**Kick-off: 2.5 inch FPV filming quadcopter**

A firm that rents out filming kit wants a small first-person-view quadcopter for sets and halls where its larger drones can't go. Borrowers fly it hard and hit things, and the counter staff must turn a craft round between hires. We plan 500 a year.

It must:
- use 2.5 inch propellers and fit, pack on, a case pocket of 165 x 165 x 85 mm;
- take off below 250 g, the European limit for the lightest drones;
- carry an added 30 g action camera on the standard three-finger mount (3 mm fingers, 3.2 mm gaps, M5 screw), with total thrust at least three times the weight;
- run on the firm's four-cell 14.8 V, 650 mAh packs, 58 x 30 x 19 mm, and on others up to 65 mm long, through their XT30 plugs (30 A peak), changed without tools;
- carry the digital video set that matches the firm's goggles: a camera 20 mm wide and 23.3 mm high with two M2 holes 5 mm apart on each side, and a transmitter 33.5 mm square and 13 mm high with M2 holes on a 25.5 mm square, whose case reaches 80 °C on the ground;
- let the camera be set by hand from level to at least 30 degrees upward, with no rotor shake in the picture;
- keep the lens from touching first in a nose-first hit;
- survive landings on a flat pad at ten times its weight;
- report its position outdoors, so that lost craft are found, and obey the firm's 2.4 GHz handsets;
- let staff replace propellers, and whatever takes the landings, with one hand tool.

It flies in dry weather only.

Parts made to our drawings may cost 60 euro a craft in the first year, tooling included. Motors, circuit boards and other electronics have their own budget. Processes and suppliers are open.

# The design

## What 250 g and hard landings leave us

The pack weighs 67 g, four motors 38 g, propellers 7 g, camera 16 g and transmitter 16 g. That is 144 g before any frame. I aim for 218 g at take-off, so that a 30 g action camera still gives 248 g.

- Landing: 10 x 0.25 kg x 9.81 = 25 N.
- Thrust for the structure: 2.2 N a rotor.
- Hover: 0.218 x 9.81 / 4 = 0.53 N a rotor.

## Which way up the propellers go

| Choice | Taken | Rejected, and why |
|---|---|---|
| Propellers | Under the plate, pushing | Above it, thrust would pull on propeller screws and shaft clip. Below, it presses propeller, rotor and motor foot home. |
| Pack | On top, on edge | Lying flat saves 11 mm of height, but its 15 mm half-width reaches over the rear propellers, which come in to 10 mm beside it. On edge, 9.5 mm clears them. |
| Arms | One piece with the main plate | Only 22 mm lies between the body and each motor's axis; bolted arms would spend much of that on joints. |
| Electronics | One board with flight controller and four drives | A second board some 6 mm lower would push the cover into the skid, 4.6 mm below it. |

The rotors stand on an 82 mm square. With 63.5 mm propellers that leaves 18.5 mm between neighbouring discs and makes the craft 145.5 mm wide.

## Two plates, 17 mm apart

The transmitter sets the gap: 2.8 mm of boss plus 13 mm of case leaves 1.2 mm to the main plate. Seven aluminium standoffs join the plates.

Both plates are phenolic laminate, 2.5 and 1.5 mm thick. Carbon laminate is several times stiffer, but it costs more, screens antennas and conducts, and motor leads lie directly on the arms. An arm 8.6 mm wide sees 2.2 N x 22 mm / 9 mm³ = 5.4 MPa at its root. The strips round the lead window behind it carry the moment on and need a load test.

Stiffness is the price. With a modulus of 7 GPa the arm bends 0.1 mm under 2.2 N, so with 12 g of motor and propeller at its end it rings near 210 Hz. Hover is near 270 Hz, so the rotors pass through that resonance on the way up.

## Standing on a skid 2.5 mm clear

Propeller screws reach 18.5 mm from the plate. Posts of 15.5 mm, a 3.5 mm skid and 2 mm screw heads reach 21 mm. On a flat pad the four heads touch first and pass the load straight into the posts. The nearest propeller tip passes 6.4 mm from a post.

A tilt of less than 4 degrees brings a propeller screw to the ground. Taller posts would help on grass, and the case leaves 10.5 mm for them, but they add weight.

## Keeping shake out of a camera that tilts

The camera is taller than the bay, so both plates fork round its body with 0.7 mm each side. The lens hood is 1 mm wider, and at full tilt it stands between the battery plate's prongs with only 0.2 mm each side. Two cheeks carry it. Each touches the frame only through a silicone ring at either end, with 0.6 mm free above and below.

One M2 screw a side is the pivot; a second, 5 mm behind, runs in a curved slot that stops at 0 and 35 degrees. Tightening all four clamps the setting; since PETG creeps under the heads, the grip that remains has to be tested. The coaxial cable lies in one loose turn, since full tilt takes 3 mm more cable.

## Rotor torque and pack current

Bought 1404 outrunners give 2.3 mN m per ampere, without gearing.

| State | Current in a winding | Torque | Motor gives |
|---|---|---|---|
| Hover | about 2 A | 0.005 N m | 0.012 N m steady |
| Full throttle | 7.7 A | 0.018 N m | 0.025 N m peak |

Full throttle is therefore for bursts only. Two 2 x 5 x 2.5 mm ball bearings carry each shaft. The drives hold the winding to 10.5 V: 4 x 10.5 x 7.7 + 11 W = 334 W. A 14.8 V pack with 0.09 ohm inside sags to 12.4 V and gives 27 A; on an emptier one the processor holds the current to the plug's 30 A.

## Sky for the satellite receiver, a wall for the pack

Position needs a satellite module with an open view. Its tray ahead of the pack puts its face 2.5 mm below the pack's top. The same piece carries the action camera's fingers and a full-height wall with a rubber bumper, which stops the pack in a crash. From bumper to plug there are 75 mm.

The 2.4 GHz receiver, its antenna and the battery plug share a mount at the tail. Both video antennas point aft.

## Made without moulds

There are nine different plastic shapes. At some 3,000 euro a mould, 9 x 3,000 / 500 = 54 euro a craft in the first year, nearly the whole allowance. So they are printed.

| Pieces | Material | Process and what it asks |
|---|---|---|
| Main and battery plate | phenolic laminate | drilled and routed in one set-up; inner corners rounded |
| Skid, board cover, lead clips, cheeks, tail mount | PETG | filament printing; a flat face for the bed, sloped roofs |
| Transmitter bracket, satellite mount | PA12 | nylon powder printing; one for the 80 °C case, the other for impact and overhangs |
| Standoffs, skid posts, eye bushes | aluminium 7075-T6 | turned and anodised; posts and standoffs tapped at both ends |
| Battery pad, bumper | rubber | die-cut, self-adhesive |
| Control board | FR4, eight layers | etched, placed and reflowed |

Motors, propellers, camera, transmitter, antennas, receiver, satellite module, capacitor, plugs, strap and pack are bought.

Screws would creep loose on plastic. Where clips and satellite mount share the frame's screws, an aluminium bush carries the preload past the printed eye. The skid does without: its screws have locking patches, and it is changed often.

## Leads, and the order that lets them be soldered

Three 1.3 mm leads run along each arm, under a clip, to the board's edge. Every motor, battery and capacitor lead ends in a plated hole, soldered from the belly side.

1. Screw skid posts and motors to the main plate, then fit the board on silicone grommets.
2. Add clips, standoffs and a damping ring on each standoff.
3. Slide on tail mount, transmitter bracket and camera with cheeks, each already fitted out.
4. Add the last two rings at the nose, and close with the battery plate and satellite mount.
5. Solder the leads while cover and skid are off.
6. Fit cover, skid and propellers; strap on the pack.

At the counter, a 1.5 mm hex key changes propellers (two screws each) and skid (four). A broken arm means a new main plate and resoldered motors. The counter can't do that between hires, so this stays open: either the firm agrees to workshop repair, or the arms must become separate pieces.

## Check against the brief

The model that follows does not yet have the weight saving and the other changes asked for below; they must be in before the craft is released.

| Target | Verdict |
|---|---|
| 2.5 inch propellers, case 165 x 165 x 85 mm | Met: 63.5 mm; 147.2 x 145.5 x 74.5 mm, over antennas, propellers and screw heads |
| Below 250 g | To be weighed without the action camera: the pieces as drawn add up to some 230 g, more than the 218 g aimed for, and wiring, solder and the board's components come on top. Missed with it, at over 260 g: plates, printed pieces and screws must together lose more than 10 g besides what those add. A weight list has to show where; thinner plates would cost the arms strength and stiffness |
| Thrust three times the weight | To be tested, with a hot board too, since the heat limit that it still needs will take thrust away: an estimated 4 x 2.1 N / 2.55 N = 3.3 with the action camera |
| Three-finger mount | Met: 3 mm fingers, 3.2 mm gaps, M5 |
| Packs and plug | Met: 75 mm of room, strap and plug worked by hand, current held to 30 A |
| Video set | Fits; bracket to be tested with the case at 80 °C |
| Tilt to 30 degrees | Range met: 0 to 35. Not yet by hand alone: four screws must first be eased with a 1.3 mm key, so it needs thumb screws or the firm's consent to the key. Near full tilt the action camera's mount may show at the picture's upper edge: to be tested |
| No shake | To be tested, above all near the arms' resonance, and at full tilt, where the lens hood may touch the battery plate: it has 0.2 mm, but the cheeks can shift 0.4 mm sideways, so that plate's fork must be widened first |
| Lens not first to touch | Met against a wall: the glass stays at least 1.9 mm behind the prongs. Above about 14 degrees of tilt the lens hood leads them. A thin branch can pass between the plates; with the camera level it meets the hood, only 0.5 mm ahead of the glass. Prongs 2 mm longer would lead the hood at every tilt; against branches the lens needs a clear guard. Neither is drawn yet |
| Landing at 25 N | To be tested: posts are lightly loaded (25 N / 21 mm² = 1.2 MPa on one alone), the plate round them needs a drop test |
| Position, handset | Units fitted; reception to be tested |
| One hand tool | Met: 1.5 mm key |
| Dry weather | Met with an open, unsealed frame |
| 60 euro | Not costed: plates, printed pieces, 19 turned ones and two die-cut rubber pads need quotes before release; phenolic plates, printing without moulds and one-piece arms serve it |

Known weak spots:
- The board has no heat sink. In still air it would overheat at steady full throttle, and its temperature in flight is unmeasured. So the board needs something that the design still lacks: a temperature sensor beside the drives' transistors, from which the processor must lower full throttle in time, though always leaving enough to stop a descent and steer; tests must set the threshold, and a hot board will give less thrust.
- Full throttle empties the pack in about a minute and a half.
- There is no main switch or main fuse. The radio disarms the motors, and unplugging isolates the craft.

design.py (build123d, millimetres) builds the pieces and their assembly, and ends with product, the parts list, where each made piece names the folder of its shop programs. Its other words: bodies: what moves as one, the first standing still; joins: how the copies of a body hold; joints: a tree, each at 0 in the pose drawn; holds_by: the pair that keeps a setting, or hand, or load; stops: copies that meet at the end of a range; cables: drawn only; order: each copy with the way it comes from, and how far; show: about six seconds of the product at work; in_place: wound, tied or threaded where it sits; carries: the load of its use; yearly: how many are made in a year; spec: the ratings, loads, sizes and flows of such a product; drives: what moves each axis; tools: tool points with their payload; balances: it walks, flies, swims or balances. Part 1 of 2:

FILE: design.py
"""2.5 inch pusher quadcopter for first-person filming, lying on its back: +y is the nose, +z the belly, and the thrust points to -z."""

import functools
import math

from build123d import *


# Fasteners, all M2 and all with a locking patch against the rotors' shaking: polyamide on the socket caps and on the camera and stack screws, since adhesives crack polycarbonate and PETG
THREAD, PITCH, TAP_DRILL, CLEAR, PRINT_CLEAR = 2, 0.4, 1.6, 2.2, 2.3
BUTTON_D, BUTTON_H, CAP_D, CAP_H, NUT_AF, NUT_H = 3.5, 1.1, 3.8, 2, 4, 1.6
HEAD_ROOM_D = 4
BUSH_D, BUSH_H, BUSH_FLANGE_D, BUSH_FLANGE_H, BUSH_PLAY = 3.8, 2.8, 4.8, 0.5, 0.2  # takes a frame screw's preload past a printed eye
EYE_D, EYE_T = 6.8, BUSH_H - BUSH_FLANGE_H

# Levels, from the floor up
STRAP_T, STRAP_W, STRAP_Y = 1, 12, -3
BATTERY_W, BATTERY_L, BATTERY_H, BATTERY_Y = 19, 58, 30, -5  # 4S 650 mAh pack, set where the craft balances
PAD_W, PAD_L, PAD_T, PAD_R = 15, 52, 1.5, 3
BUMPER_W, BUMPER_H, STOP_Y = 18, 28, 27.5  # packs up to 75 long fit between bumper and plug
BACK_T, GAP, MAIN_T = 1.5, 17, 2.5
Z_BACK = STRAP_T + BATTERY_H + PAD_T
Z_BAY = Z_BACK + BACK_T
Z_MAIN = Z_BAY + GAP
Z_DECK = Z_MAIN + MAIN_T

# Main plate: a 30 degree diamond with four arms and a forked nose
ROTOR_XY, ARM_W, ARM_PAD_R, ARM_BLEND, SHAFT_HOLE = 41, 8.6, 8.2, 3, 5
DIAMOND_X, DIAMOND_ANGLE, SIDE_R, TAIL_R = 40, 30, 10, 4.5
DIAMOND_Y = DIAMOND_X / math.tan(math.radians(DIAMOND_ANGLE))
FORK_X, PRONG_X, PRONG_Y, PRONG_R = 10.7, 20.5, 67.6, 4.8
PRONG = [(FORK_X, PRONG_Y, PRONG_R), (PRONG_X, PRONG_Y, PRONG_R), (PRONG_X, 56.5, 3), (16.3, 48.8, 3), (16.3, 44.8, 3), (PRONG_X, 38.5, 5)]
FORK = [(4.6, 34.8, 1.2), (6, 32.5, 1.2), (FORK_X, 32.5, 2.5)]
SHOULDER_Y = DIAMOND_Y * (1 - PRONG_X / DIAMOND_X)
PLUG_SLOT_AT, PLUG_SLOT_W, PLUG_SLOT_L, DOGBONE_D, DOGBONE_IN = 23.4, 8.4, 18.6, 2.6, 0.4
LEAD_SLOT_W, LEAD_SLOT_T = 10, 4.8
VENT = 20  # under the control board
LEAD_WINDOW = [(27.4, 14.4, 1.8), (24.6, 12.2, 2), (19.8, 13.6, 3), (17.6, 17.6, 5), (13.2, 20.2, 3), (11.6, 24.6, 1.8), (14.6, 26.2, 2), (19.6, 23.4, 5), (25.6, 18, 3)]
TAIL_OUTER = [(8.3, -30.5, 1), (11.4, -30.5, 1), (12.4, -34, 3), (15.6, -36.4, 1.2), (10.3, -46.3, 0.9), (8.3, -46.3, 0.9)]
TAIL_INNER = [(2, -36.4, 1), (5, -33.8, 0.9), (5, -46.2, 1), (2, -46.2, 1)]
STACK = 25.5  # standard square of whoop-size control boards
NOSE_AT, FRONT_AT, REAR_AT, TAIL_AT = (15.7, 63), (15.7, 31.4), (17.3, -30.5), (0, -60.4)
POST_X, POST_Y = 34.5, 31.3

# Battery plate
BACK_FORK_Y, BACK_TAIL_X = 35.5, 8
BACK_EAR = [(PRONG_X, -34, 3), (13.8, -34, 3), (13.8, -29, 1.5), (BACK_TAIL_X, -29, 2)]
STRAP_WAY, NOTCH_R, CUTTER_R = STRAP_W + 2, 3, 0.8
BACK_VENT_W, BACK_VENT_L, BACK_VENT_X, BACK_VENT_Y = 3, 8, 14.5, 17.5

# Standoffs and skid posts
STANDOFF_D, SLEEVE_BORE, SLEEVE_D, TAP_DEPTH, EDGE = 3.5, 3.7, 6.2, 6, 0.2
CORD, CORD_SQUEEZED = 1.5, 1.2  # silicone rings on the standoffs, which press the printed sleeves home
SLEEVE_H = GAP - CORD_SQUEEZED
POST_H, POST_D, POST_WAIST_D, POST_COLLAR_H, POST_FLARE_H = 15.5, 6.8, 5.6, 3, 1.5

# Skid and board cover
SKID_T, SKID_ARM_W, SKID_ARCH_R, SKID_EYE_D, SKID_EYE_BLEND, SKID_WINDOW, SKID_WINDOW_R = 3.5, 4, 18, 6.6, 3, 16.7, 3
COVER, COVER_T, COVER_CORNER, COVER_CORNER_R = 34, 1.4, 4.6, 3

# Control board on its grommets
BOARD, BOARD_T, BOARD_R, BOARD_HOLE = 34, 1.6, 3, 3
GROMMET_D, GROMMET_END, GROMMET_SQUEEZE = 4.5, 2.5, 0.3
Z_BOARD = Z_DECK + NUT_H + GROMMET_END
Z_LOCK_NUT = Z_BOARD + BOARD_T + GROMMET_END - GROMMET_SQUEEZE  # these nuts set the grommets and are the cover's seat
Z_COVER = Z_LOCK_NUT + NUT_H
# every wire goes into a plated hole and is soldered from the cover's side
PHASE_PADS, PHASE_PAD_Y, PHASE_HOLE = (8.6, 5.4, 2.2), -15.3, 1  # at each edge, turned a quarter from drive to drive
PLUS_PAD, MINUS_PAD, WIRE_HOLE = (-8.4, -14.95), (-3, -14.95), 2.2
CAPACITOR_PADS, CAPACITOR_HOLE = ((-6.5, -15.95), (-4.9, -15.95)), 0.7
SATELLITE_SOCKET_X, RECEIVER_SOCKET_X, VIDEO_SOCKET_Y, SOCKET_H = 4.6, 6.8, -4.5, 3  # the receiver's is under the board
USB_AT, USB_ANGLE = (-13.95, 5), 12  # Micro-B, turned so that a straight plug 10.6 wide passes the skid post
USB_EDGE, USB_RELIEF_W, USB_RELIEF_L, USB_RELIEF_R = 2.65, 9, 4, 1  # the edge is cut back square to the socket (Molex 47346), whose flared lip hangs below its seat

# Lead clips
PHASE_LEAD_D = 1.3
CLIP_L, CLIP_W, CLIP_H, CLIP_ANGLE, CLIP_EDGE = 16.2, 5.6, 4, 55, 0.3
CLIP_TUNNEL_AT, CLIP_TUNNEL_W, CLIP_TUNNEL_H = 10.2, 7, PHASE_LEAD_D - 0.1
CLIP_PEG_AT, CLIP_PEG_D, CLIP_PEG_H = (15, -1.7), 2.2, 2.4

# 1404 motor, a catalogue unit that comes balanced and wired; heights from the arm's face
MOTOR_D, MOTOR_H, MOTOR_PCD = 18, 11.5, 9  # four M2 on a 9 mm circle: the standard foot of this size
FOOT_D, FOOT_H, FOOT_RIM_H, FOOT_RIM_D, FOOT_CROWN_D = 16, 2.5, 1.2, 14, 12.4
FOOT_WINDOW_R, FOOT_SPOKE_W, WINDOW_CORNER = (3.7, 6.9), 3.8, 0.8
GUARD_R, GUARD_W, SHEATH_R, SHEATH_W, SHEATH_H = 9.4, 6.6, 13.5, 4.5, 1.7  # the leads' shrink sleeve, and the hood that holds it down under the rotor
TUBE_D, TUBE_H, TUBE_SHOULDER_D, TUBE_BORE = 6, 8, 6.7, 4.3
BEARING_D, BEARING_W, BEARING_INNER_D, BALL_D, BALL_PCD = 5, 2.5, 3, 0.8, 3.4  # MR52ZZ
STATOR_D, STATOR_H, STATOR_Z, TEETH, YOKE_D, TOOTH_W, SHOE_T, SLOT_MOUTH = 14, 4, 4, 9, 7.8, 1.2, 0.6, 1.2
COIL_R, COIL_T, COIL_END = (4.1, 6.2), 0.8, 1
MAGNETS, MAGNET_H, MAGNET_ARC, AIR_GAP, BOND = 12, 4.6, 25, 0.2, 0.02
RING_BORE, RING_Z, COMB_H, COMB_ARC = 16.8, 3, 1, 4.6
SHIM_D, SHIM_T, SEAT_LEAD, SHAFT_EDGE = 3, 0.3, 0.1, 0.15
BELL_Z = TUBE_H + SHIM_T
BELL_H = MOTOR_H - BELL_Z
SPIGOT_H, BELL_RIM_H, BELL_SEAT_D = 1, 2.4, 10.5
BELL_POCKET_R, BELL_POCKET_H, BELL_WINDOW_R, BELL_SPOKES, BELL_SPOKE_W = (3.8, 7.6), 1.2, (4.6, 7.6), 3, 2.6
RING_H = BELL_Z + SPIGOT_H - RING_Z
SHAFT_D, SHAFT_END, PILOT_D, PILOT_H = 2, 1.4, 1.5, 3.5  # 1.5 mm pilot of the two-screw propeller seat
CLIP_GROOVE_D, CLIP_GROOVE_W, E_CLIP_D, E_CLIP_T = 1.5, 0.45, 4, 0.4  # DIN 6799

# Propeller, a stock 63.5 mm one with five blades
PROP_D, BLADES, HUB_D, HUB_H, HUB_SCREWS, HUB_DRAFT, BLADE_LEAD, ROOT_BLEND = 63.5, 5, 11.2, 5, 5, 2, 12, 0.4
EJECTOR_D, EJECTOR_AT, EJECTOR_H = 1.4, 4.2, 0.1
# radius; angle and height of the trailing edge; angle and height of the leading edge; thickness. The pitch is 57 at mid-blade and falls to 46 at the tip
BLADE = [(4.6, -14, 3.1, 44, 1.6, 2.2), (7, -9, 3.4, 48, 1, 1.8), (10, -4, 3.9, 49.5, 0, 1.4), (13, -0.5, 4.3, 47, -0.9, 1.15), (16, 1, 4.4, 42.5, -1.3, 1), (19, 1.4, 4.2, 37, -1.3, 0.85),
         (22, 1.3, 3.8, 31, -0.9, 0.75), (25, 0.9, 3.4, 25.3, -0.4, 0.65), (28, 0.4, 3.1, 20, 0.3, 0.6), (30.5, 0, 2.9, 15.5, 0.9, 0.55), (33, -0.3, 2.7, 11, 1.5, 0.5)]
AEROFOIL = [(0, 0.3), (0.2, 0.6), (0.45, 0.9), (0.7, 1), (0.87, 0.85), (0.97, 0.45)]  # share of the chord from the trailing edge, share of the thickness
CAMBER = 0.02
# each rotor: side, end, angle as drawn, sense about +z
ROTORS = {"front right": (1, 1, 38, 1), "front left": (-1, 1, 156, -1), "rear left": (-1, -1, 16, 1), "rear right": (1, -1, 174, -1)}

# Camera and its cheeks
CAMERA_W, CAMERA_H, CAMERA_BACK, CAMERA_FRONT, CAMERA_Y, TILT, TILT_MAX = 20, 23.3, 12, 11.9, 51.4, 10, 35
SEAM_W, SEAM_R = 0.25, 3
CAMERA_SEAM, CAMERA_SHOULDER, CAMERA_RIDGE_W, BARREL_D, LENS_D, LENS_H = -2.2, 2.5, 15, 19.4, 15, 1.7
HOOD_D, HOOD_BORE, HOOD_L = 21, 19, 2.2
CAMERA_SCREWS, CAMERA_THREAD = 5, 2.5  # two M2 a side
CHEEK_T, CHEEK_BACK, CHEEK_KNEE, SLOT_END = 2, 42.5, 56.5, 0.07
CHEEK_FLOAT, CHEEK_SLEEVE_D, CHEEK_BORE, CHEEK_SEAT_D = 0.6, 8.4, 4.3, 6.8  # a cheek touches the frame only through a silicone ring at each end
Z_CAMERA = Z_BAY + GAP / 2
COAX_D, COAX_X, COAX_LOOP_Y, COAX_LOOP_R, COAX_LOOP_RISE = 1.6, -6, 24, 5.6, 2.4  # the camera's cable and its slack loop

# Video transmitter, antennas and their bracket
VTX, VTX_H, VTX_HOLES, VTX_THREAD = 33.5, 13, 25.5, 3.5  # M2 on the 25.5 mm square
VTX_PLUG_X, VTX_PLUG_W, VTX_PLUG_H, VTX_PLUG_Z = 24, 4, 7, 7
BRACKET_T, BRACKET_RAIL_W, BRACKET_BAR_W, BRACKET_BOSS_H, BRACKET_SEAT, STRAP_WAY_H = 1.4, 3.4, 5.4, 2.8, 1.3, 1.6
AERIAL_X, AERIAL_Z, STEM_D, STEM_Y, AERIAL_Y = 13.8, 8, 3.1, -27, -57.8
AERIAL_D, AERIAL_L, AERIAL_NOSE_D, AERIAL_NOSE_L, AERIAL_END_D, AERIAL_NECK_D, AERIAL_NECK_L = 14, 16.6, 11.6, 4.2, 12.6, 5.4, 2
AERIAL_FLUTE_AT, AERIAL_FLUTE_R, AERIAL_FLUTE_DEPTH = 7, 2.5, 0.3
HOLDER_Y, HOLDER_L, HOLDER_W, HOLDER_RIB_H, GLUE_PLAY = -36.5, 5, 5.6, 4.9, 0.3
CAPACITOR_D, CAPACITOR_L, CAPACITOR_Y, CAPACITOR_Z, CRADLE_W, WALL = 8, 12, -23, 6.5, 5, 1.2

# Tail: battery plug, receiver and T antenna
PLUG_W, PLUG_T, PLUG_PINS, PLUG_Y, PLUG_H, PLUG_CUP_D, PLUG_CUP_H, PLUG_MOUTH, PLUG_WALL = 10.2, 5.2, 5, -51.8, 10, 2.8, 3.5, 5.5, 0.6  # XT30
PLUG_Z, PACK_PLUG_H, PLUG_PLAY, PLUG_CORNER = -BACK_T, 7, 0.15, 0.5
GRIP_Z, GRIP_H, GRIP_DEPTH, POCKET_WALL = 6, 2.4, 0.6, 1.6  # the plug's waist, in which the pocket's two ribs lie
RECEIVER_W, RECEIVER_L, RECEIVER_H, RECEIVER_Y = 11, 17, 3.4, -38.6
WHIP_L, WHIP_D, WHIP_SLEEVE_D, WHIP_SLEEVE_L, WHIP_Y, WING_X, WING_T = 56, 1.3, 2, 17.6, -56, 7.2, 4.4
FEED_L = 3
WHIP_Z = SLEEVE_H - WHIP_SLEEVE_D / 2 - 0.1

# Satellite mount on the nose: battery stop, raised tray and the action camera's fork; heights from the battery plate
GPS, GPS_H, GPS_PATCH, GPS_PATCH_H, GPS_FLOOR, GPS_SEAT, GPS_WALL_H = 18, 6, 16, 3, 1, 23, 2.5
MOUNT_X, MOUNT_STOP_H, MOUNT_STRUT = 12, Z_BACK, 3.5
GPS_Y = STOP_Y + WALL + (GPS + GLUE_PLAY) / 2
GPS_LEAD_AT, GPS_LEAD_W, GPS_LEAD_L = (4, 32), 3.2, 7
FINGER_T, FINGER_GAP, FINGER_R, FINGER_HOLE, FINGER_NUT_AF, FINGER_NUT_H = 3, 3.2, 7.5, 5.2, 8.2, 2.5  # the three-finger action camera mount with its M5 thumb screw
FINGER_Y, FINGER_AT, SHELF_L, SHELF_T = 58.5, 22, 10, 2

MIN_Z = (Align.CENTER, Align.CENTER, Align.MIN)
MAX_Z = (Align.CENTER, Align.CENTER, Align.MAX)


def polar(radius, angle):
    return radius * math.cos(math.radians(angle)), radius * math.sin(math.radians(angle))


def pair(x, y):
    return [(x, y), (-x, y)]


def square(side):
    return [(side / 2 * x, side / 2 * y) for x, y, *_ in ROTORS.values()]


MOTORS = square(2 * ROTOR_XY)
FOOT_HOLES = [polar(MOTOR_PCD / 2, 90 * k) for k in range(4)]
MOTOR_SCREWS = [(x + u, y + v) for x, y in MOTORS for u, v in FOOT_HOLES]
POSTS = [*pair(POST_X, 0), (0, POST_Y), (0, -POST_Y)]
CLIP_EYES, MOUNT_EYES = [*pair(*FRONT_AT), *pair(*REAR_AT)], [*pair(*NOSE_AT), *pair(*FRONT_AT)]
STANDOFFS = [*pair(*NOSE_AT), TAIL_AT, *CLIP_EYES]


def flipped(corners, x=-1, y=1):
    return [(u * x, v * y, r) for u, v, r in corners]


def both_sides(corners):
    """A right half, from nose to tail, and its mirror image."""
    return corners + flipped([c for c in corners if c[0]])[::-1]


def rounded(corners):
    """A polygon of corners (x, y, radius)."""
    area = sum(a[0] * b[1] - a[1] * b[0] for a, b in zip(corners, corners[1:] + corners[:1]))
    with BuildSketch() as sketch:
        Polygon(*[c[:2] for c in (corners if area > 0 else corners[::-1])], align=None)
        for x, y, radius in corners:
            if radius:
                fillet(sketch.vertices().sort_by_distance((x, y, 0))[0], radius)
    return sketch.sketch


def section(points):
    """Half of a turned section, from points (radius, z)."""
    return Plane.XZ * rounded([(r, z, 0) for r, z in points])


def windows(radii, spokes, spoke_w):
    """The openings between the spokes of a wheel."""
    with BuildSketch() as sketch:
        Circle(radii[1])
        Circle(radii[0], mode=Mode.SUBTRACT)
        with PolarLocations(radii[1], spokes):
            Rectangle(2 * radii[1], spoke_w, mode=Mode.SUBTRACT)
        fillet(sketch.vertices(), WINDOW_CORNER)
    return sketch.sketch


def keyed(inset, corner=PLUG_CORNER):
    """The XT30's section: its round end is the minus pole."""
    x, y = PLUG_W / 2 - inset, PLUG_T / 2 - inset
    return rounded([(x, y, corner), (-x, y, y - 0.1), (-x, -y, y - 0.1), (x, -y, corner)])


# ---------------------------------------------------------------- frame

def make_main_plate():
    body = rounded(both_sides([*FORK, *PRONG, (PRONG_X, SHOULDER_Y, 5), (DIAMOND_X, 0, SIDE_R), (0, -DIAMOND_Y, TAIL_R)]))
    openings = [rounded(flipped(LEAD_WINDOW, x, y)) for x, y in square(2)] + [rounded(flipped(slot, x)) for slot in (TAIL_OUTER, TAIL_INNER) for x in (1, -1)]
    lead_slot = rounded([(x * LEAD_SLOT_W, y * LEAD_SLOT_T, LEAD_SLOT_T / 2 - 0.4 if x > 0 else CUTTER_R) for x, y in square(1)])
    reach = math.hypot(ROTOR_XY, ROTOR_XY)
    with BuildPart() as plate:
        with BuildSketch() as plan:
            add(body)
            with PolarLocations(reach / 2, 4, start_angle=45):
                Rectangle(reach, ARM_W)
            with Locations(*MOTORS):
                Circle(ARM_PAD_R)
            fillet([v for v in plan.vertices() if any(abs(math.dist((v.X, v.Y), m) - ARM_PAD_R) < 0.01 and abs(abs(abs(v.X) - abs(v.Y)) - ARM_W / math.sqrt(2)) < 0.01 for m in MOTORS)], ARM_BLEND)
            fillet([v for v in plan.vertices() if abs(abs(abs(v.X) - abs(v.Y)) - ARM_W / math.sqrt(2)) < 0.01 and abs(v.X) < 30], 1.2)
        extrude(amount=MAIN_T)
        with BuildSketch():
            add(openings)
            # a way for leads beside each edge of the board
            with PolarLocations(PLUG_SLOT_AT, 4):
                Rectangle(PLUG_SLOT_W, PLUG_SLOT_L)
                with GridLocations(PLUG_SLOT_W - 2 * DOGBONE_IN, PLUG_SLOT_L - 2 * DOGBONE_IN, 2, 2):
                    Circle(DOGBONE_D / 2)
            RectangleRounded(VENT, VENT, 5)
            with Locations((0, PLUG_Y)):
                add(lead_slot)
        extrude(amount=MAIN_T, mode=Mode.SUBTRACT)
        with Locations(*MOTORS):
            Hole(SHAFT_HOLE / 2)
        with Locations(*MOTOR_SCREWS, *square(STACK), *POSTS, *STANDOFFS):
            Hole(CLEAR / 2)
    return plate.part


def make_battery_plate():
    """The strap lies in two open notches; the battery plug's mouth stands in the keyed window."""
    tail_knee = -DIAMOND_Y * (1 - BACK_TAIL_X / DIAMOND_X)
    waist, ahead, behind = BATTERY_W / 2 - 0.1, STRAP_Y + STRAP_W / 2 + NOTCH_R, STRAP_Y - STRAP_W / 2 - NOTCH_R
    notch = [(PRONG_X, ahead, 2), (waist, ahead, NOTCH_R), (waist, behind, NOTCH_R), (PRONG_X, behind, 2)]
    body = rounded(both_sides([(FORK_X, BACK_FORK_Y, 1.2), *PRONG, *notch, *BACK_EAR, (BACK_TAIL_X, tail_knee, 5), (0, -DIAMOND_Y, TAIL_R)]))
    window = keyed(-PLUG_PLAY, CUTTER_R)
    with BuildPart() as plate:
        extrude(body, amount=BACK_T)
        with BuildSketch():
            with Locations(*pair(BACK_VENT_X, STRAP_Y + BACK_VENT_Y), *pair(BACK_VENT_X, STRAP_Y - BACK_VENT_Y)):
                SlotOverall(BACK_VENT_L, BACK_VENT_W, rotation=90)
            with Locations(GPS_LEAD_AT):
                SlotOverall(GPS_LEAD_L, GPS_LEAD_W)
            with Locations((0, PLUG_Y)):
                add(window)
        extrude(amount=BACK_T, mode=Mode.SUBTRACT)
        with Locations(*STANDOFFS):
            Hole(CLEAR / 2)
    return plate.part


def make_battery_pad():
    with BuildPart() as pad:
        with BuildSketch():
            RectangleRounded(PAD_W, PAD_L, PAD_R)
        extrude(amount=PAD_T)
    return pad.part


def make_battery_bumper():
    with BuildPart() as bumper:
        with BuildSketch():
            RectangleRounded(BUMPER_W, BUMPER_H, PAD_R)
        extrude(amount=PAD_T)
    return bumper.part


def make_eye_bush():
    with BuildPart() as bush:
        Cylinder(BUSH_D / 2, EYE_T, align=MIN_Z)
        chamfer(bush.edges().sort_by(Axis.Z)[0], EDGE)
        with Locations((0, 0, EYE_T)):
            Cylinder(BUSH_FLANGE_D / 2, BUSH_FLANGE_H, align=MIN_Z)
        Hole(CLEAR / 2)
    return bush.part


def make_standoff():
    with BuildPart() as standoff:
        Cylinder(STANDOFF_D / 2, GAP, align=MIN_Z)
        chamfer(standoff.edges().filter_by(GeomType.CIRCLE), EDGE)
        Hole(TAP_DRILL / 2)
        with Locations((0, 0, TAP_DEPTH / 2), (0, 0, GAP - TAP_DEPTH / 2)):
            Cylinder(THREAD / 2, TAP_DEPTH, mode=Mode.SUBTRACT)
    return standoff.part


POST_PROFILE = [(POST_D / 2 - EDGE, 0), (POST_D / 2, EDGE), (POST_D / 2, POST_COLLAR_H), (POST_WAIST_D / 2, POST_COLLAR_H + POST_FLARE_H)]
POST_PROFILE += [(r, POST_H - z) for r, z in POST_PROFILE[::-1]]


def make_skid_post():
    with BuildPart() as post:
        revolve(section([(0, 0), *POST_PROFILE, (0, POST_H)]), Axis.Z)
        Hole(TAP_DRILL / 2)
        with Locations((0, 0, TAP_DEPTH / 2), (0, 0, POST_H - TAP_DEPTH / 2)):
            Cylinder(THREAD / 2, TAP_DEPTH, mode=Mode.SUBTRACT)
    return post.part


def make_skid():
    with BuildPart() as skid:
        with BuildSketch() as plan:
            Rectangle(2 * POST_X, SKID_ARM_W)
            Rectangle(SKID_ARM_W, 2 * POST_Y)
            fillet(plan.vertices().sort_by_distance((0, 0, 0))[:4], SKID_ARCH_R)
            with Locations(*POSTS):
                Circle(SKID_EYE_D / 2)
            fillet([v for v in plan.vertices() if abs(min(abs(v.X), abs(v.Y)) - SKID_ARM_W / 2) < 0.01 and max(abs(v.X), abs(v.Y)) > POST_Y - SKID_EYE_D], SKID_EYE_BLEND)
            RectangleRounded(SKID_WINDOW, SKID_WINDOW, SKID_WINDOW_R, rotation=45, mode=Mode.SUBTRACT)
        extrude(amount=SKID_T)
        with Locations(*POSTS):
            Hole(PRINT_CLEAR / 2)
    return skid.part


def make_board_cover():
    with BuildPart() as cover:
        with BuildSketch() as plan:
            Rectangle(COVER, COVER)
            chamfer(plan.vertices(), COVER_CORNER)
            fillet(plan.vertices(), COVER_CORNER_R)
        extrude(amount=COVER_T)
        with Locations(*square(STACK)):
            Hole(PRINT_CLEAR / 2)
    return cover.part


def lead_clip(hand):
    """A bridge that pinches an arm's three leads: held at its eye by a bush, clocked by a peg in the plate's window."""
    with BuildPart() as clip:
        with BuildSketch() as plan:
            with Locations((CLIP_L / 2, 0)):
                RectangleRounded(CLIP_L, CLIP_W, 1)
            Circle(EYE_D / 2)
        extrude(amount=CLIP_H)
        chamfer(clip.edges().group_by(Axis.Z)[-1], CLIP_EDGE)
        with BuildSketch(Plane.XZ):
            with Locations((CLIP_TUNNEL_AT, 0)):
                RectangleRounded(CLIP_TUNNEL_W, 2 * CLIP_TUNNEL_H, 1)
        extrude(amount=CLIP_W, both=True, mode=Mode.SUBTRACT)
        with Locations((CLIP_PEG_AT[0], CLIP_PEG_AT[1] + 0.1, 0)):
            Cylinder(CLIP_PEG_D / 2, CLIP_PEG_H, align=MAX_Z)
        chamfer(clip.edges().sort_by(Axis.Z)[0], CLIP_EDGE)
        with Locations((0, 0, CLIP_H)):
            CounterBoreHole((BUSH_D + BUSH_PLAY) / 2, (BUSH_FLANGE_D + BUSH_PLAY) / 2, CLIP_H - EYE_T)
        if hand < 0:
            mirror(about=Plane.XZ, mode=Mode.REPLACE)
    return clip.part


def make_right_clip():
    return lead_clip(1)


def make_left_clip():
    return lead_clip(-1)


def camera_cheek(hand):
    """A sleeve round a nose standoff, whose two cones wedge silicone rings against standoff and plates, and a web with the camera's pivot and curved slot."""
    inner, outer = CAMERA_W / 2, CAMERA_W / 2 + CHEEK_T
    x, y = NOSE_AT
    web = rounded([(inner, CHEEK_BACK, 0.5), (outer, CHEEK_BACK, 0.5), (outer, CHEEK_KNEE - 1, 2), (x + 1.5, y - 2, 0), (x - 2, y + 1, 0), (inner, CHEEK_KNEE, 2)])
    overrun = math.degrees(SLOT_END / CAMERA_SCREWS)
    with BuildPart() as cheek:
        with BuildSketch(Plane.XY.offset(CHEEK_FLOAT)):
            add(web)
            with Locations(NOSE_AT):
                Circle(CHEEK_SLEEVE_D / 2)
        extrude(amount=GAP - 2 * CHEEK_FLOAT)
        with Locations(Pos(x, y, GAP - CHEEK_FLOAT), Pos(x, y, CHEEK_FLOAT) * Rot(180, 0, 0)):
            CounterSinkHole(CHEEK_BORE / 2, CHEEK_SEAT_D / 2, counter_sink_angle=90)
        with BuildSketch(Plane.YZ.offset(inner)):
            with Locations((CAMERA_Y, GAP / 2)):
                Circle(PRINT_CLEAR / 2)
            with BuildLine(mode=Mode.PRIVATE):
                swing = CenterArc((CAMERA_Y, GAP / 2), CAMERA_SCREWS, 180 - TILT_MAX + overrun, TILT_MAX - 2 * overrun)
            SlotArc(swing, PRINT_CLEAR)
        extrude(amount=CHEEK_T, mode=Mode.SUBTRACT)
        if hand < 0:
            mirror(about=Plane.YZ, mode=Mode.REPLACE)
    return cheek.part


def make_right_cheek():
    return camera_cheek(1)


def make_left_cheek():
    return camera_cheek(-1)


def make_transmitter_bracket():
    """An open ladder on the four middle standoffs; it carries transmitter, capacitor and both video antennas."""
    rail_x = (FRONT_AT[0] + REAR_AT[0]) / 2
    with BuildPart() as bracket:
        with BuildSketch():
            with Locations(*pair(rail_x, (FRONT_AT[1] + REAR_AT[1]) / 2)):
                Rectangle(BRACKET_RAIL_W, FRONT_AT[1] - REAR_AT[1])
            with Locations((0, VTX_HOLES / 2), (0, -VTX_HOLES / 2), (0, CAPACITOR_Y)):
                Rectangle(2 * rail_x, BRACKET_BAR_W)
        extrude(amount=BRACKET_T)
        with BuildSketch():
            with Locations(*pair(AERIAL_X, (HOLDER_Y + REAR_AT[1]) / 2)):
                Rectangle(HOLDER_W, REAR_AT[1] - HOLDER_Y)
        extrude(amount=HOLDER_RIB_H)
        with Locations(*CLIP_EYES):
            Cylinder(SLEEVE_D / 2, SLEEVE_H, align=MIN_Z)
            Hole(SLEEVE_BORE / 2)
        # the rear sleeves are open where the antenna stems pass
        with Locations((0, REAR_AT[1], HOLDER_RIB_H)):
            Box(2 * (REAR_AT[0] - 1), 2 * SLEEVE_D, 2 * (AERIAL_Z - HOLDER_RIB_H), align=MIN_Z, mode=Mode.SUBTRACT)
        # the rails bridge the strap, which slides straight through from side to side
        with Locations(*pair(rail_x, STRAP_Y)):
            Box(BRACKET_RAIL_W, STRAP_WAY + 2 * BRACKET_RAIL_W, BRACKET_BOSS_H, align=MIN_Z)
            Box(BRACKET_RAIL_W, STRAP_WAY, STRAP_WAY_H, align=MIN_Z, mode=Mode.SUBTRACT)
        with BuildSketch():
            with Locations(*square(VTX_HOLES)):
                Circle(BRACKET_BAR_W / 2 - 0.1)
        extrude(amount=BRACKET_BOSS_H)
        with Locations(*square(VTX_HOLES)):
            Hole(PRINT_CLEAR / 2)
            Cylinder(HEAD_ROOM_D / 2 - 0.1, BRACKET_SEAT, align=MIN_Z, mode=Mode.SUBTRACT)
        with BuildSketch(Plane.XZ.offset(-HOLDER_Y)):
            with Locations(*pair(AERIAL_X, AERIAL_Z)):
                Circle(HOLDER_W / 2)
                Rectangle(HOLDER_W, AERIAL_Z, align=(Align.CENTER, Align.MAX))
                Circle((STEM_D + GLUE_PLAY) / 2, mode=Mode.SUBTRACT)
        extrude(amount=HOLDER_L / 2, both=True)
        with BuildSketch(Plane.YZ):
            with Locations((CAPACITOR_Y, CAPACITOR_Z)):
                Circle(CAPACITOR_D / 2 + WALL)
                Rectangle(CAPACITOR_D, CAPACITOR_Z, align=(Align.CENTER, Align.MAX))
                Circle((CAPACITOR_D + GLUE_PLAY) / 2, mode=Mode.SUBTRACT)
        extrude(amount=CRADLE_W / 2, both=True)
    return bracket.part


def make_tail_mount():
    """A sleeve on the tail standoff with the battery plug's pocket, the T antenna's groove and the receiver's tray.

    The plug slides in from the side with its leads on. Two ribs in its waist take the pull of unplugging, and the battery plate's window then keeps it from sliding out.
    """
    pocket_y, rib_y, rib_top = PLUG_T / 2 + PLUG_PLAY, PLUG_T / 2 - GRIP_DEPTH + 0.05, PLUG_Z + GRIP_Z + GRIP_H - 0.1
    rib = rounded([(pocket_y, rib_top, 0), (rib_y, rib_top, 0), (rib_y, rib_top - GRIP_H / 2, 0), (pocket_y, rib_top - GRIP_H / 2 - pocket_y + rib_y, 0)])
    pocket, groove = keyed(-PLUG_PLAY), WHIP_SLEEVE_D + GLUE_PLAY
    with BuildPart() as mount:
        with BuildSketch():
            with Locations(TAIL_AT):
                Circle(SLEEVE_D / 2)
                Rectangle(SLEEVE_D, SLEEVE_D / 2, align=(Align.CENTER, Align.MIN))
            with Locations((0, WHIP_Y)):
                RectangleRounded(2 * WING_X, WING_T, 1)
            with Locations((0, PLUG_Y)):
                RectangleRounded(PLUG_W + 2 * POCKET_WALL, 2 * (pocket_y + POCKET_WALL), 1)
        extrude(amount=SLEEVE_H)
        with BuildSketch():
            with Locations((0, RECEIVER_Y - 1)):
                RectangleRounded(RECEIVER_W + 1, RECEIVER_L + 3, 1)
        extrude(amount=WALL)
        with Locations(TAIL_AT):
            Hole(SLEEVE_BORE / 2)
        with BuildSketch(Plane.XY.offset(PLUG_Z + PLUG_H + 0.1)) as way:
            with Locations((0, PLUG_Y)):
                add(pocket)
                Rectangle(2 * WING_X, 2 * pocket_y, align=(Align.MIN, Align.CENTER))
        extrude(amount=-PLUG_H, mode=Mode.SUBTRACT)
        # the pocket's roof slopes, so that it prints without support
        extrude(way.sketch, amount=2 * GRIP_DEPTH, taper=40, mode=Mode.SUBTRACT)
        with BuildSketch(Plane.YZ):
            with Locations((PLUG_Y, 0)):
                add([rib, mirror(rib, Plane.YZ, mode=Mode.PRIVATE)])
        extrude(amount=PLUG_W / 2 + PLUG_PLAY, both=True)
        # shaft for the solder cups and their sleeves
        with BuildSketch(Plane.XY.offset(rib_top)):
            with Locations((WING_X / 2, PLUG_Y)):
                SlotCenterToCenter(PLUG_PINS + WING_X, PLUG_T - 1.4)
        extrude(amount=GAP, mode=Mode.SUBTRACT)
        # a groove for the dipole and, square to it, one for its feed
        with BuildSketch(Plane.YZ):
            with Locations((WHIP_Y, GAP)):
                SlotCenterToCenter(2 * (GAP - WHIP_Z), groove, rotation=90)
        extrude(amount=WING_X, both=True, mode=Mode.SUBTRACT)
        with BuildSketch(Plane.XZ.offset(-WHIP_Y)):
            with Locations((0, GAP)):
                SlotCenterToCenter(2 * (GAP - WHIP_Z), groove, rotation=90)
        extrude(amount=-2 * PLUG_T, mode=Mode.SUBTRACT)
    return mount.part


def make_satellite_mount():
    """Two side frames on the four front screws. Their rear wall stops the pack over its whole end, their tray lifts the antenna to the pack's top, and their shelf bridges the nose camera."""
    rim, floor, tray_end = GPS_SEAT + GPS_WALL_H, GPS_SEAT - GPS_FLOOR, GPS_Y + (GPS + GLUE_PLAY) / 2 + WALL
    shelf, shelf_end, nose = FINGER_AT - FINGER_R - 0.5, FINGER_Y + SHELF_L / 2, NOSE_AT[1] + EYE_D / 2
    side = rounded([(STOP_Y, 0, 0), (nose, 0, 0), (nose, -EYE_T, 1), (shelf_end, -shelf, 0), (tray_end + 1, -shelf, 1.5), (tray_end, -rim, 0), (GPS_Y - 3, -rim, 2),
                    (STOP_Y + WALL, -MOUNT_STOP_H, 0), (STOP_Y, -MOUNT_STOP_H, 0)])
    near, far, low, high = STOP_Y + MOUNT_STRUT, tray_end - MOUNT_STRUT, -EYE_T - 1, -floor + 1
    openings = [rounded([(near, low, 1), (far, low, 1), (near, high + MOUNT_STRUT, 1)]), rounded([(far + 1, low - MOUNT_STRUT, 1), (far + 1, high, 1), (near + 1.5, high, 1)]),
                rounded([(tray_end + 1.5, low, 1), (nose - MOUNT_STRUT, low, 1), (shelf_end - MOUNT_STRUT + 0.5, SHELF_T + 1 - shelf, 1), (tray_end + 1.5, SHELF_T + 1 - shelf, 1)])]
    fork = 1.5 * FINGER_T + FINGER_GAP
    with BuildPart() as mount:
        with BuildSketch(Plane.YZ.offset(MOUNT_X), Plane.YZ.offset(WALL - MOUNT_X)):
            add(side)
            add(openings, mode=Mode.SUBTRACT)
        extrude(amount=-WALL)
        with BuildSketch():
            for x, y in MOUNT_EYES:
                with Locations((x, y)):
                    Circle(EYE_D / 2)
                with Locations((math.copysign(abs(x) + MOUNT_X, x) / 2, y)):
                    Rectangle(abs(x) - MOUNT_X, EYE_D)
        extrude(amount=-EYE_T)
        with Locations(*MOUNT_EYES):
            Hole((BUSH_D + BUSH_PLAY) / 2)
        with Locations((0, STOP_Y + WALL / 2)):
            Box(2 * MOUNT_X, WALL, MOUNT_STOP_H, align=MAX_Z)
        with Locations((0, GPS_Y, -floor)):
            Box(2 * MOUNT_X, 2 * (tray_end - GPS_Y), rim - floor, align=MAX_Z)
        with Locations((0, GPS_Y, -GPS_SEAT)):
            Box(GPS + GLUE_PLAY, GPS + GLUE_PLAY, GPS_H, align=MAX_Z, mode=Mode.SUBTRACT)
        with BuildSketch(Plane.XY.offset(-floor)):
            with Locations(GPS_LEAD_AT):
                SlotOverall(GPS_LEAD_L, GPS_LEAD_W)
        extrude(amount=-GPS_FLOOR, mode=Mode.SUBTRACT)
        with Locations((0, FINGER_Y, -shelf)):
            Box(2 * MOUNT_X, SHELF_L, SHELF_T, align=MIN_Z)
        with BuildSketch(*(Plane.YZ.offset(k * (FINGER_T + FINGER_GAP)) for k in (-1, 0, 1))):
            with Locations((FINGER_Y, -FINGER_AT)):
                Circle(FINGER_R)
                Rectangle(SHELF_L, FINGER_AT - shelf, align=(Align.CENTER, Align.MIN))
        extrude(amount=FINGER_T / 2, both=True)
        with BuildSketch(Plane.YZ.offset(-fork)):
            with Locations((FINGER_Y, -FINGER_AT)):
                Circle(FINGER_R - 1.5)
                RegularPolygon(FINGER_NUT_AF / 2, 6, major_radius=False, mode=Mode.SUBTRACT)
        extrude(amount=-FINGER_NUT_H)
        with Locations((0, FINGER_Y, -FINGER_AT)):
            Cylinder(FINGER_HOLE / 2, 2 * fork, rotation=(0, 90, 0), mode=Mode.SUBTRACT)
    return mount.part


def make_control_board():
    with BuildPart() as board:
        with BuildSketch():
            RectangleRounded(BOARD, BOARD, BOARD_R)
            with Locations(Pos(*USB_AT) * Rot(0, 0, -USB_ANGLE) * Pos(-USB_EDGE - USB_RELIEF_L / 2, 0)):
                RectangleRounded(USB_RELIEF_L, USB_RELIEF_W, USB_RELIEF_R, mode=Mode.SUBTRACT)
        extrude(amount=BOARD_T)
        with Locations(*square(STACK)):
            Hole(BOARD_HOLE / 2)
        with Locations(PLUS_PAD, MINUS_PAD):
            Hole(WIRE_HOLE / 2)
        with Locations(*CAPACITOR_PADS):
            Hole(CAPACITOR_HOLE / 2)
        with PolarLocations(0, 4):
            with Locations(*[(x, PHASE_PAD_Y) for x in PHASE_PADS]):
                Hole(PHASE_HOLE / 2)
    return board.part


# ---------------------------------------------------------------- bought motor and propeller

BASE_PROFILE = [(FOOT_D / 2, 0), (FOOT_D / 2, FOOT_RIM_H), (FOOT_RIM_D / 2, FOOT_RIM_H), (FOOT_CROWN_D / 2, FOOT_H), (TUBE_SHOULDER_D / 2, FOOT_H),
                (TUBE_SHOULDER_D / 2, STATOR_Z), (TUBE_D / 2, STATOR_Z), (TUBE_D / 2, TUBE_H - 0.1), (TUBE_D / 2 - 0.1, TUBE_H)]


LEAD_EXIT = Plane.YZ.rotated((0, 0, 225))


def make_motor_base():
    """The leads leave between two spokes, under a hood that reaches past the rotor's rim."""
    with BuildPart() as base:
        revolve(section([(0, 0), *BASE_PROFILE, (0, TUBE_H)]), Axis.Z)
        with BuildSketch(LEAD_EXIT.offset(FOOT_WINDOW_R[0])):
            Rectangle(GUARD_W, FOOT_H, align=(Align.CENTER, Align.MIN))
        extrude(amount=GUARD_R - FOOT_WINDOW_R[0])
        with BuildSketch(LEAD_EXIT.offset(GUARD_R)):
            RectangleRounded(SHEATH_W, 2 * SHEATH_H, SHEATH_H / 2 - 0.1)
        extrude(amount=sum(FOOT_WINDOW_R) / 2 - GUARD_R, mode=Mode.SUBTRACT)
        Hole(TUBE_BORE / 2)
        with Locations((0, 0, BEARING_W / 2), (0, 0, TUBE_H - BEARING_W / 2)):
            Cylinder(BEARING_D / 2, BEARING_W, mode=Mode.SUBTRACT)
        chamfer(base.edges().filter_by(GeomType.CIRCLE).filter_by(lambda e: abs(e.radius - BEARING_D / 2) < 0.001).sort_by(Axis.Z)[::3], SEAT_LEAD)
        extrude(windows(FOOT_WINDOW_R, 4, FOOT_SPOKE_W), amount=FOOT_H, mode=Mode.SUBTRACT)
        with Locations(*FOOT_HOLES):
            Hole(THREAD / 2)
    return base.part


def make_lead_sleeve():
    with BuildPart() as sleeve:
        with BuildSketch(LEAD_EXIT.offset(FOOT_WINDOW_R[1])):
            with Locations((0, SHEATH_H / 2)):
                RectangleRounded(SHEATH_W, SHEATH_H, SHEATH_H / 2 - 0.1)
                SlotOverall(3 * PHASE_LEAD_D + 0.1, PHASE_LEAD_D + 0.05, mode=Mode.SUBTRACT)
        extrude(amount=SHEATH_R - FOOT_WINDOW_R[1])
    return sleeve.part


BELL_PROFILE = [(RING_BORE / 2, 0), (RING_BORE / 2, SPIGOT_H), (MOTOR_D / 2, SPIGOT_H), (MOTOR_D / 2, BELL_RIM_H), (BELL_SEAT_D / 2, BELL_H)]


def make_bell():
    """It sits on the shaft's shoulder, and its twelve teeth space the magnets."""
    with BuildPart() as tooth:
        revolve(section([(BELL_POCKET_R[1], 0), (BELL_POCKET_R[1], -COMB_H), (RING_BORE / 2, -COMB_H), (RING_BORE / 2, 0)]), Axis.Z, COMB_ARC)
    with BuildPart() as bell:
        revolve(section([(0, 0), *BELL_PROFILE, (0, BELL_H)]), Axis.Z)
        with BuildSketch():
            Circle(BELL_POCKET_R[1])
            Circle(BELL_POCKET_R[0], mode=Mode.SUBTRACT)
        extrude(amount=BELL_POCKET_H, mode=Mode.SUBTRACT)
        extrude(windows(BELL_WINDOW_R, BELL_SPOKES, BELL_SPOKE_W), amount=BELL_H, mode=Mode.SUBTRACT)
        with PolarLocations(0, MAGNETS, start_angle=(360 / MAGNETS + MAGNET_ARC - COMB_ARC) / 2):
            add(tooth.part)
        Hole(PILOT_D / 2)
        with Locations(*pair(HUB_SCREWS / 2, 0)):
            Hole(THREAD / 2)
    return bell.part


def make_flux_ring():
    with BuildPart() as ring:
        Cylinder(MOTOR_D / 2, RING_H, align=MIN_Z)
        Hole(RING_BORE / 2)
        chamfer(ring.edges().filter_by(GeomType.CIRCLE).group_by(Axis.Z)[-1].sort_by(SortBy.RADIUS)[0], SEAT_LEAD)
    return ring.part


GROOVE_Z = -SHIM_T - CLIP_GROOVE_W


def make_shaft():
    r, pilot, groove, top = SHAFT_D / 2, PILOT_D / 2, CLIP_GROOVE_D / 2, MOTOR_H + PILOT_H
    with BuildPart() as shaft:
        revolve(section([(0, -SHAFT_END), (r - SHAFT_EDGE, -SHAFT_END), (r, SHAFT_EDGE - SHAFT_END), (r, GROOVE_Z), (groove, GROOVE_Z), (groove, -SHIM_T), (r, -SHIM_T), (r, BELL_Z),
                         (pilot, BELL_Z), (pilot, top - SHAFT_EDGE), (pilot - SHAFT_EDGE, top), (0, top)]), Axis.Z)
    return shaft.part


def chord_point(row, share, lift=0):
    """A point of a blade's mean line at one radius, from the trailing edge (0) to the leading edge (1)."""
    radius, trail_angle, trail_z, lead_angle, lead_z, _ = row
    trail, lead = Vector(*polar(radius, trail_angle + BLADE_LEAD), trail_z), Vector(*polar(radius, lead_angle + BLADE_LEAD), lead_z)
    return trail + (lead - trail) * share + Vector(0, 0, lift - 4 * CAMBER * (lead - trail).length * share * (1 - share))


def aerofoil(row):
    """One curve from the trailing edge round the nose and back."""
    face, back = ([chord_point(row, share, side * thick * row[-1] / 2) for share, thick in AEROFOIL] for side in (1, -1))
    shares = [share for share, _ in AEROFOIL]
    skin = Edge.make_spline([*face, chord_point(row, 1), *back[::-1]], parameters=[*shares, 1.02, *(2.04 - share for share in shares[::-1])])
    return Face(Wire([skin, Edge.make_line(back[0], face[0])]))


@functools.cache
def make_propeller_ccw():
    with BuildPart() as blade:
        loft([aerofoil(row) for row in BLADE])
        Cylinder(PROP_D / 2, 4 * HUB_H, mode=Mode.INTERSECT)
    taper = math.tan(math.radians(HUB_DRAFT))
    with BuildPart() as prop:
        Cone(HUB_D / 2, HUB_D / 2 - HUB_H * taper, HUB_H, align=MIN_Z, rotation=(0, 0, -7))
        with PolarLocations(0, BLADES):
            add(blade.part)
        fillet(prop.faces().filter_by(GeomType.CONE).edges().filter_by(GeomType.BSPLINE), ROOT_BLEND)
        Hole(PILOT_D / 2 + 0.02)
        with Locations(*pair(HUB_SCREWS / 2, 0)):
            Hole(CLEAR / 2)
        with Locations((0, 0, HUB_H)):
            with PolarLocations(EJECTOR_AT, 4, start_angle=45):
                Hole(EJECTOR_D / 2, EJECTOR_H)
    return prop.part


def make_propeller_cw():
    other_hand = make_propeller_ccw()
    with BuildPart() as prop:
        mirror(other_hand, Plane.XZ)
    return prop.part


def make_bearing_outer_ring():
    with BuildPart() as ring:
        Cylinder(BEARING_D / 2, BEARING_W, align=MIN_Z)
        Hole(BEARING_INNER_D / 2 + 0.1)
        with Locations((0, 0, BEARING_W / 2)):
            Torus(BALL_PCD / 2, BALL_D / 2 + 0.02, mode=Mode.SUBTRACT)
    return ring.part


def make_bearing_inner_ring():
    """The inner ring with its row of balls."""
    with BuildPart() as ring:
        Cylinder(BEARING_INNER_D / 2, BEARING_W, align=MIN_Z)
        with Locations((0, 0, BEARING_W / 2)):
            Torus(BALL_PCD / 2, BALL_D / 2)
        Hole(SHAFT_D / 2)
    return ring.part


def make_shim():
    with BuildPart() as shim:
        Cylinder(SHIM_D / 2, SHIM_T, align=MIN_Z)
        Hole(SHAFT_D / 2 + 0.025)
    return shim.part


def make_stator():
    with BuildPart() as stator:
        with BuildSketch():
            Circle(STATOR_D / 2)
            Circle(STATOR_D / 2 - SHOE_T, mode=Mode.SUBTRACT)
            with PolarLocations(STATOR_D / 2, TEETH, start_angle=180 / TEETH):
                Rectangle(2, SLOT_MOUTH, mode=Mode.SUBTRACT)
            with PolarLocations((YOKE_D + STATOR_D - 2 * SHOE_T) / 4, TEETH):
                Rectangle((STATOR_D - YOKE_D) / 2, TOOTH_W)
            Circle(YOKE_D / 2)
            Circle(TUBE_D / 2 + BOND, mode=Mode.SUBTRACT)
        extrude(amount=STATOR_H)
    return stator.part


def make_winding():
    """Nine coils, and the ring of wire that links them in three phases."""
    with BuildPart() as coil:
        with BuildSketch(Plane.YZ.offset(COIL_R[0])):
            with Locations((0, STATOR_H / 2)):
                RectangleRounded(TOOTH_W + 2 * COIL_T, STATOR_H + 2 * COIL_END, 1.2)
                Rectangle(TOOTH_W, STATOR_H, mode=Mode.SUBTRACT)
        extrude(amount=COIL_R[1] - COIL_R[0])
    with BuildPart() as winding:
        with PolarLocations(0, TEETH):
            add(coil.part)
        with BuildSketch(Plane.XY.offset(-0.7)):
            Circle(COIL_R[1] - 0.5)
            Circle(COIL_R[1] - 1.1, mode=Mode.SUBTRACT)
        extrude(amount=0.5)
    return winding.part


def make_magnet():
    inner, outer = STATOR_D / 2 + AIR_GAP, RING_BORE / 2 - BOND
    with BuildPart() as magnet:
        revolve(section([(inner, 0), (outer, 0), (outer, MAGNET_H), (inner, MAGNET_H)]), Axis.Z, MAGNET_ARC)
    return magnet.part


def make_e_clip():
    with BuildPart() as clip:
        with BuildSketch():
            Circle(E_CLIP_D / 2)
            Circle(CLIP_GROOVE_D / 2, mode=Mode.SUBTRACT)
            Polygon((0, -0.64), (0.6, -0.64), (2, -1.1), (2, 1.1), (0.6, 0.64), (0, 0.64), align=None, mode=Mode.SUBTRACT)
        extrude(amount=E_CLIP_T)
    return clip.part


# ---------------------------------------------------------------- other bought parts

def make_cap_screw(length):
    with BuildPart() as screw:
        Cylinder(CAP_D / 2, CAP_H, align=MIN_Z)
        Cylinder(THREAD / 2, length, align=MAX_Z)
        chamfer(screw.edges().filter_by(GeomType.CIRCLE).sort_by(Axis.Z)[::3], EDGE)
        with BuildSketch(Plane.XY.offset(CAP_H)):
            RegularPolygon(0.75, 6, major_radius=False)
        extrude(amount=-1.1, mode=Mode.SUBTRACT)
    return screw.part


def make_button_screw(length):
    with BuildPart() as screw:
        with BuildSketch(Plane.XZ):
            with BuildLine():
                Polyline((1, BUTTON_H), (0, BUTTON_H), (0, -length), (THREAD / 2 - EDGE, -length), (THREAD / 2, EDGE - length), (THREAD / 2, 0), (BUTTON_D / 2, 0), (BUTTON_D / 2, 0.3))
                RadiusArc((BUTTON_D / 2, 0.3), (1, BUTTON_H), -1.5)
            make_face()
        revolve(axis=Axis.Z)
        with BuildSketch(Plane.XY.offset(BUTTON_H)):
            RegularPolygon(0.65, 6, major_radius=False)
        extrude(amount=-0.8, mode=Mode.SUBTRACT)
    return screw.part


def make_nut():
    with BuildPart() as nut:
        with BuildSketch():
            RegularPolygon(NUT_AF / 2, 6, major_radius=False)
        extrude(amount=NUT_H)
        revolve(section([(THREAD / 2, 0), (NUT_AF / 2, 0), (2.4, 0.25), (2.4, NUT_H - 0.25), (NUT_AF / 2, NUT_H), (THREAD / 2, NUT_H)]), Axis.Z, mode=Mode.INTERSECT)
    return nut.part


def make_grommet():
    with BuildPart() as grommet:
        Cylinder(GROMMET_D / 2, 2 * GROMMET_END + BOARD_T, align=MIN_Z)
        fillet(grommet.edges().filter_by(GeomType.CIRCLE), 0.5)
        with BuildSketch(Plane.XY.offset(GROMMET_END)):
            Circle(GROMMET_D)
            Circle(BOARD_HOLE / 2, mode=Mode.SUBTRACT)
        extrude(amount=BOARD_T, mode=Mode.SUBTRACT)
        Hole(THREAD / 2 + 0.02)
    return grommet.part


def make_o_ring():
    with BuildPart() as ring:
        Torus((STANDOFF_D + CORD) / 2, CORD / 2)
    return ring.part

def make_camera():
    """The pivot is the origin and the lens looks along +y."""
    top = CAMERA_H / 2
    with BuildPart() as camera:
        with BuildSketch(Plane.XZ.offset(CAMERA_BACK)):
            RectangleRounded(CAMERA_W, CAMERA_H, 3)
        with BuildSketch(Plane.XZ.offset(-CAMERA_SHOULDER)):
            RectangleRounded(CAMERA_W, CAMERA_H, 3)
        loft()
        with BuildSketch(Plane.XZ.offset(-CAMERA_SHOULDER)):
            RectangleRounded(CAMERA_W, CAMERA_H, 3)
        with BuildSketch(Plane.XZ.offset(-CAMERA_FRONT + 2)):
            RectangleRounded(BARREL_D, BARREL_D + 1, BARREL_D / 2 - 0.3)
        loft()
        with BuildSketch(Plane.XZ.offset(-CAMERA_FRONT + 2)):
            Circle(BARREL_D / 2 - 0.3)
        extrude(amount=-2)
        # lens hood, open toward the barrel between its ribs
        with BuildSketch(Plane.XZ.offset(-CAMERA_FRONT - 0.9)):
            Circle(HOOD_D / 2)
            Circle(HOOD_BORE / 2, mode=Mode.SUBTRACT)
        extrude(amount=0.9 - HOOD_L)
        with BuildSketch(Plane.XZ.offset(-CAMERA_FRONT + 2.5)):
            Circle(HOOD_D / 2 - 0.1)
            Circle(HOOD_BORE / 2 - 0.6, mode=Mode.SUBTRACT)
            for angle, width in ((37, 3.6), (-37, 3.6), (59, 1.8), (-59, 1.8)):
                Rectangle(2 * HOOD_D, width, rotation=angle, mode=Mode.SUBTRACT)
        extrude(amount=-3.5)
        # reliefs at the corners, cooling fins at the back, seam and case screw
        for y, length in ((-CAMERA_BACK + 2, 7), (0.2, 3.6)):
            with Locations(*[(x * (CAMERA_RIDGE_W / 2 + 2), y, z * top) for x, z in square(2)]):
                Box(4, length, 9, mode=Mode.SUBTRACT)
        with Locations((0, -CAMERA_BACK, top - 2), (0, -CAMERA_BACK, 2 - top)):
            with GridLocations(2.1, 0, 6, 1):
                Box(1.1, 4.4, 11, mode=Mode.SUBTRACT)
        with BuildSketch(Plane.XZ.offset(-CAMERA_SEAM)):
            Rectangle(2 * CAMERA_W, 2 * CAMERA_H)
            RectangleRounded(CAMERA_W - 0.5, CAMERA_H - 0.5, 2.8, mode=Mode.SUBTRACT)
            with Locations((0, top)):
                Rectangle(2 * math.sqrt(SEAM_R ** 2 - CAMERA_SEAM ** 2), 1, mode=Mode.SUBTRACT)
        extrude(amount=SEAM_W, mode=Mode.SUBTRACT)
        # the seam bows round the case screw
        with BuildSketch(Plane.XY.offset(top)):
            Circle(SEAM_R + SEAM_W)
            Circle(SEAM_R, mode=Mode.SUBTRACT)
            with Locations((0, CAMERA_SEAM)):
                Rectangle(CAMERA_W, CAMERA_W, align=(Align.CENTER, Align.MIN), mode=Mode.SUBTRACT)
        extrude(amount=-SEAM_W, mode=Mode.SUBTRACT)
        with BuildSketch(Plane.XY.offset(top)):
            Circle(1.7)
            Circle(1.3, mode=Mode.SUBTRACT)
            Rectangle(1.6, 0.35, rotation=45)
            Rectangle(1.6, 0.35, rotation=-45)
        extrude(amount=-0.5, mode=Mode.SUBTRACT)
        for side in (1, -1):
            with BuildSketch(Plane.YZ.offset(side * CAMERA_W / 2)):
                with Locations((0, 0), (-CAMERA_SCREWS, 0)):
                    Circle(THREAD / 2)
            extrude(amount=-side * (CAMERA_THREAD + 1), mode=Mode.SUBTRACT)
    return camera.part


def make_lens():
    with BuildPart() as lens:
        with BuildSketch():
            with BuildLine():
                Polyline((0, CAMERA_FRONT + LENS_H), (0, CAMERA_FRONT), (LENS_D / 2, CAMERA_FRONT), (LENS_D / 2, CAMERA_FRONT + 0.3))
                TangentArc((0, CAMERA_FRONT + LENS_H), (LENS_D / 2, CAMERA_FRONT + 0.3), tangent=(1, 0))
            make_face()
        revolve(axis=Axis.Y)
    return lens.part


def make_transmitter():
    with BuildPart() as unit:
        with BuildSketch():
            RectangleRounded(VTX, VTX, 3)
        extrude(amount=VTX_H)
        with Locations((0, 0, VTX_H)):
            with GridLocations(2.4, 0, 8, 1):
                Box(1.2, VTX, 1.2, align=MAX_Z, mode=Mode.SUBTRACT)
            with Locations(*square(VTX_HOLES)):
                Hole(2.3, 2)
        with Locations(*square(VTX_HOLES)):
            Cylinder(THREAD / 2, VTX_THREAD + 1, align=MIN_Z, mode=Mode.SUBTRACT)
        # the six-way lead's plug
        with Locations((0, VIDEO_SOCKET_Y, VTX_PLUG_Z)):
            Box(VTX_PLUG_X, VTX_PLUG_W, VTX_PLUG_H, align=(Align.MIN, Align.CENTER, Align.CENTER))
        # USB-C socket and card slot
        with BuildSketch(Plane.YZ.offset(-VTX / 2)):
            with Locations((0, 4)):
                SlotOverall(8.6, 2.8)
            with Locations((0, 8.5)):
                Rectangle(11.5, 1.2)
        extrude(amount=5, mode=Mode.SUBTRACT)
    return unit.part


def make_video_antenna():
    """The head's shoulder is the origin; the head points to +z."""
    stem, neck, head = STEM_D / 2, AERIAL_NECK_D / 2, AERIAL_D / 2
    with BuildPart() as antenna:
        revolve(section([(0, AERIAL_Y - STEM_Y), (stem - 0.3, AERIAL_Y - STEM_Y), (stem, AERIAL_Y - STEM_Y + 0.5), (stem, -AERIAL_NECK_L), (neck, -AERIAL_NECK_L), (neck, 0), (AERIAL_NOSE_D / 2, 0),
                         (head, AERIAL_NOSE_L - 0.2), (head - 0.25, AERIAL_NOSE_L), (head, AERIAL_NOSE_L + 0.2), (AERIAL_END_D / 2, AERIAL_L), (0, AERIAL_L)]), Axis.Z)
        fillet([e for e in antenna.edges().filter_by(GeomType.CIRCLE) if min(abs(2 * e.radius - d) for d in (AERIAL_NOSE_D, AERIAL_END_D)) < 0.001], 0.9)
        # four shallow flutes along the cap
        with BuildSketch(Plane.XY.offset(AERIAL_FLUTE_AT)):
            with PolarLocations(AERIAL_END_D / 2 - AERIAL_FLUTE_DEPTH + AERIAL_FLUTE_R, 4, start_angle=45):
                Circle(AERIAL_FLUTE_R)
        extrude(amount=AERIAL_L, mode=Mode.SUBTRACT)
    return antenna.part


def make_t_antenna():
    """A dipole, fed at its middle from +y."""
    with BuildPart() as antenna:
        Cylinder(WHIP_SLEEVE_D / 2 - 0.1, FEED_L, rotation=(-90, 0, 0), align=MIN_Z)
        Cylinder(WHIP_D / 2, WHIP_L, rotation=(0, 90, 0))
        Cylinder(WHIP_SLEEVE_D / 2, WHIP_SLEEVE_L, rotation=(0, 90, 0))
        with Locations(*pair(WHIP_L / 2 - 2, 0)):
            Cylinder(WHIP_D / 2 + 0.2, 4, rotation=(0, 90, 0))
    return antenna.part


def make_receiver():
    with BuildPart() as receiver:
        Box(RECEIVER_W, RECEIVER_L, 1.6, align=MIN_Z)
        with Locations((0, 2, 1.6)):
            Box(7, 7, RECEIVER_H - 2.2, align=MIN_Z)
        with Locations((3, -5, 1.6)):
            Cylinder(1.2, RECEIVER_H - 1.6, align=MIN_Z)
    return receiver.part


def make_satellite_module():
    with BuildPart() as module:
        Box(GPS, GPS, GPS_H - GPS_PATCH_H, align=MAX_Z)
        with BuildSketch(Plane.XY.offset(GPS_PATCH_H - GPS_H)):
            RectangleRounded(GPS_PATCH, GPS_PATCH, 2)
        extrude(amount=-GPS_PATCH_H)
    return module.part


def make_capacitor():
    with BuildPart() as can:
        Cylinder(CAPACITOR_D / 2, CAPACITOR_L, rotation=(0, 90, 0))
        fillet(can.edges().filter_by(GeomType.CIRCLE), 0.6)
    return can.part


def make_plug():
    """The craft's half of the XT30 pair, with its mouth at z = 0."""
    with BuildPart() as plug:
        extrude(keyed(0), amount=PLUG_H)
        extrude(keyed(PLUG_WALL), amount=PLUG_MOUTH, mode=Mode.SUBTRACT)
        with Locations((0, PLUG_T / 2, GRIP_Z), (0, -PLUG_T / 2, GRIP_Z)):
            Box(PLUG_W, 2 * GRIP_DEPTH, GRIP_H, align=MIN_Z, mode=Mode.SUBTRACT)
        with Locations(*pair(PLUG_PINS / 2, 0)):
            with Locations((0, 0, 1)):
                Cylinder(1, PLUG_MOUTH, align=MIN_Z)
            with Locations((0, 0, PLUG_H)):
                Cylinder(PLUG_CUP_D / 2, PLUG_CUP_H, align=MIN_Z)
    return plug.part
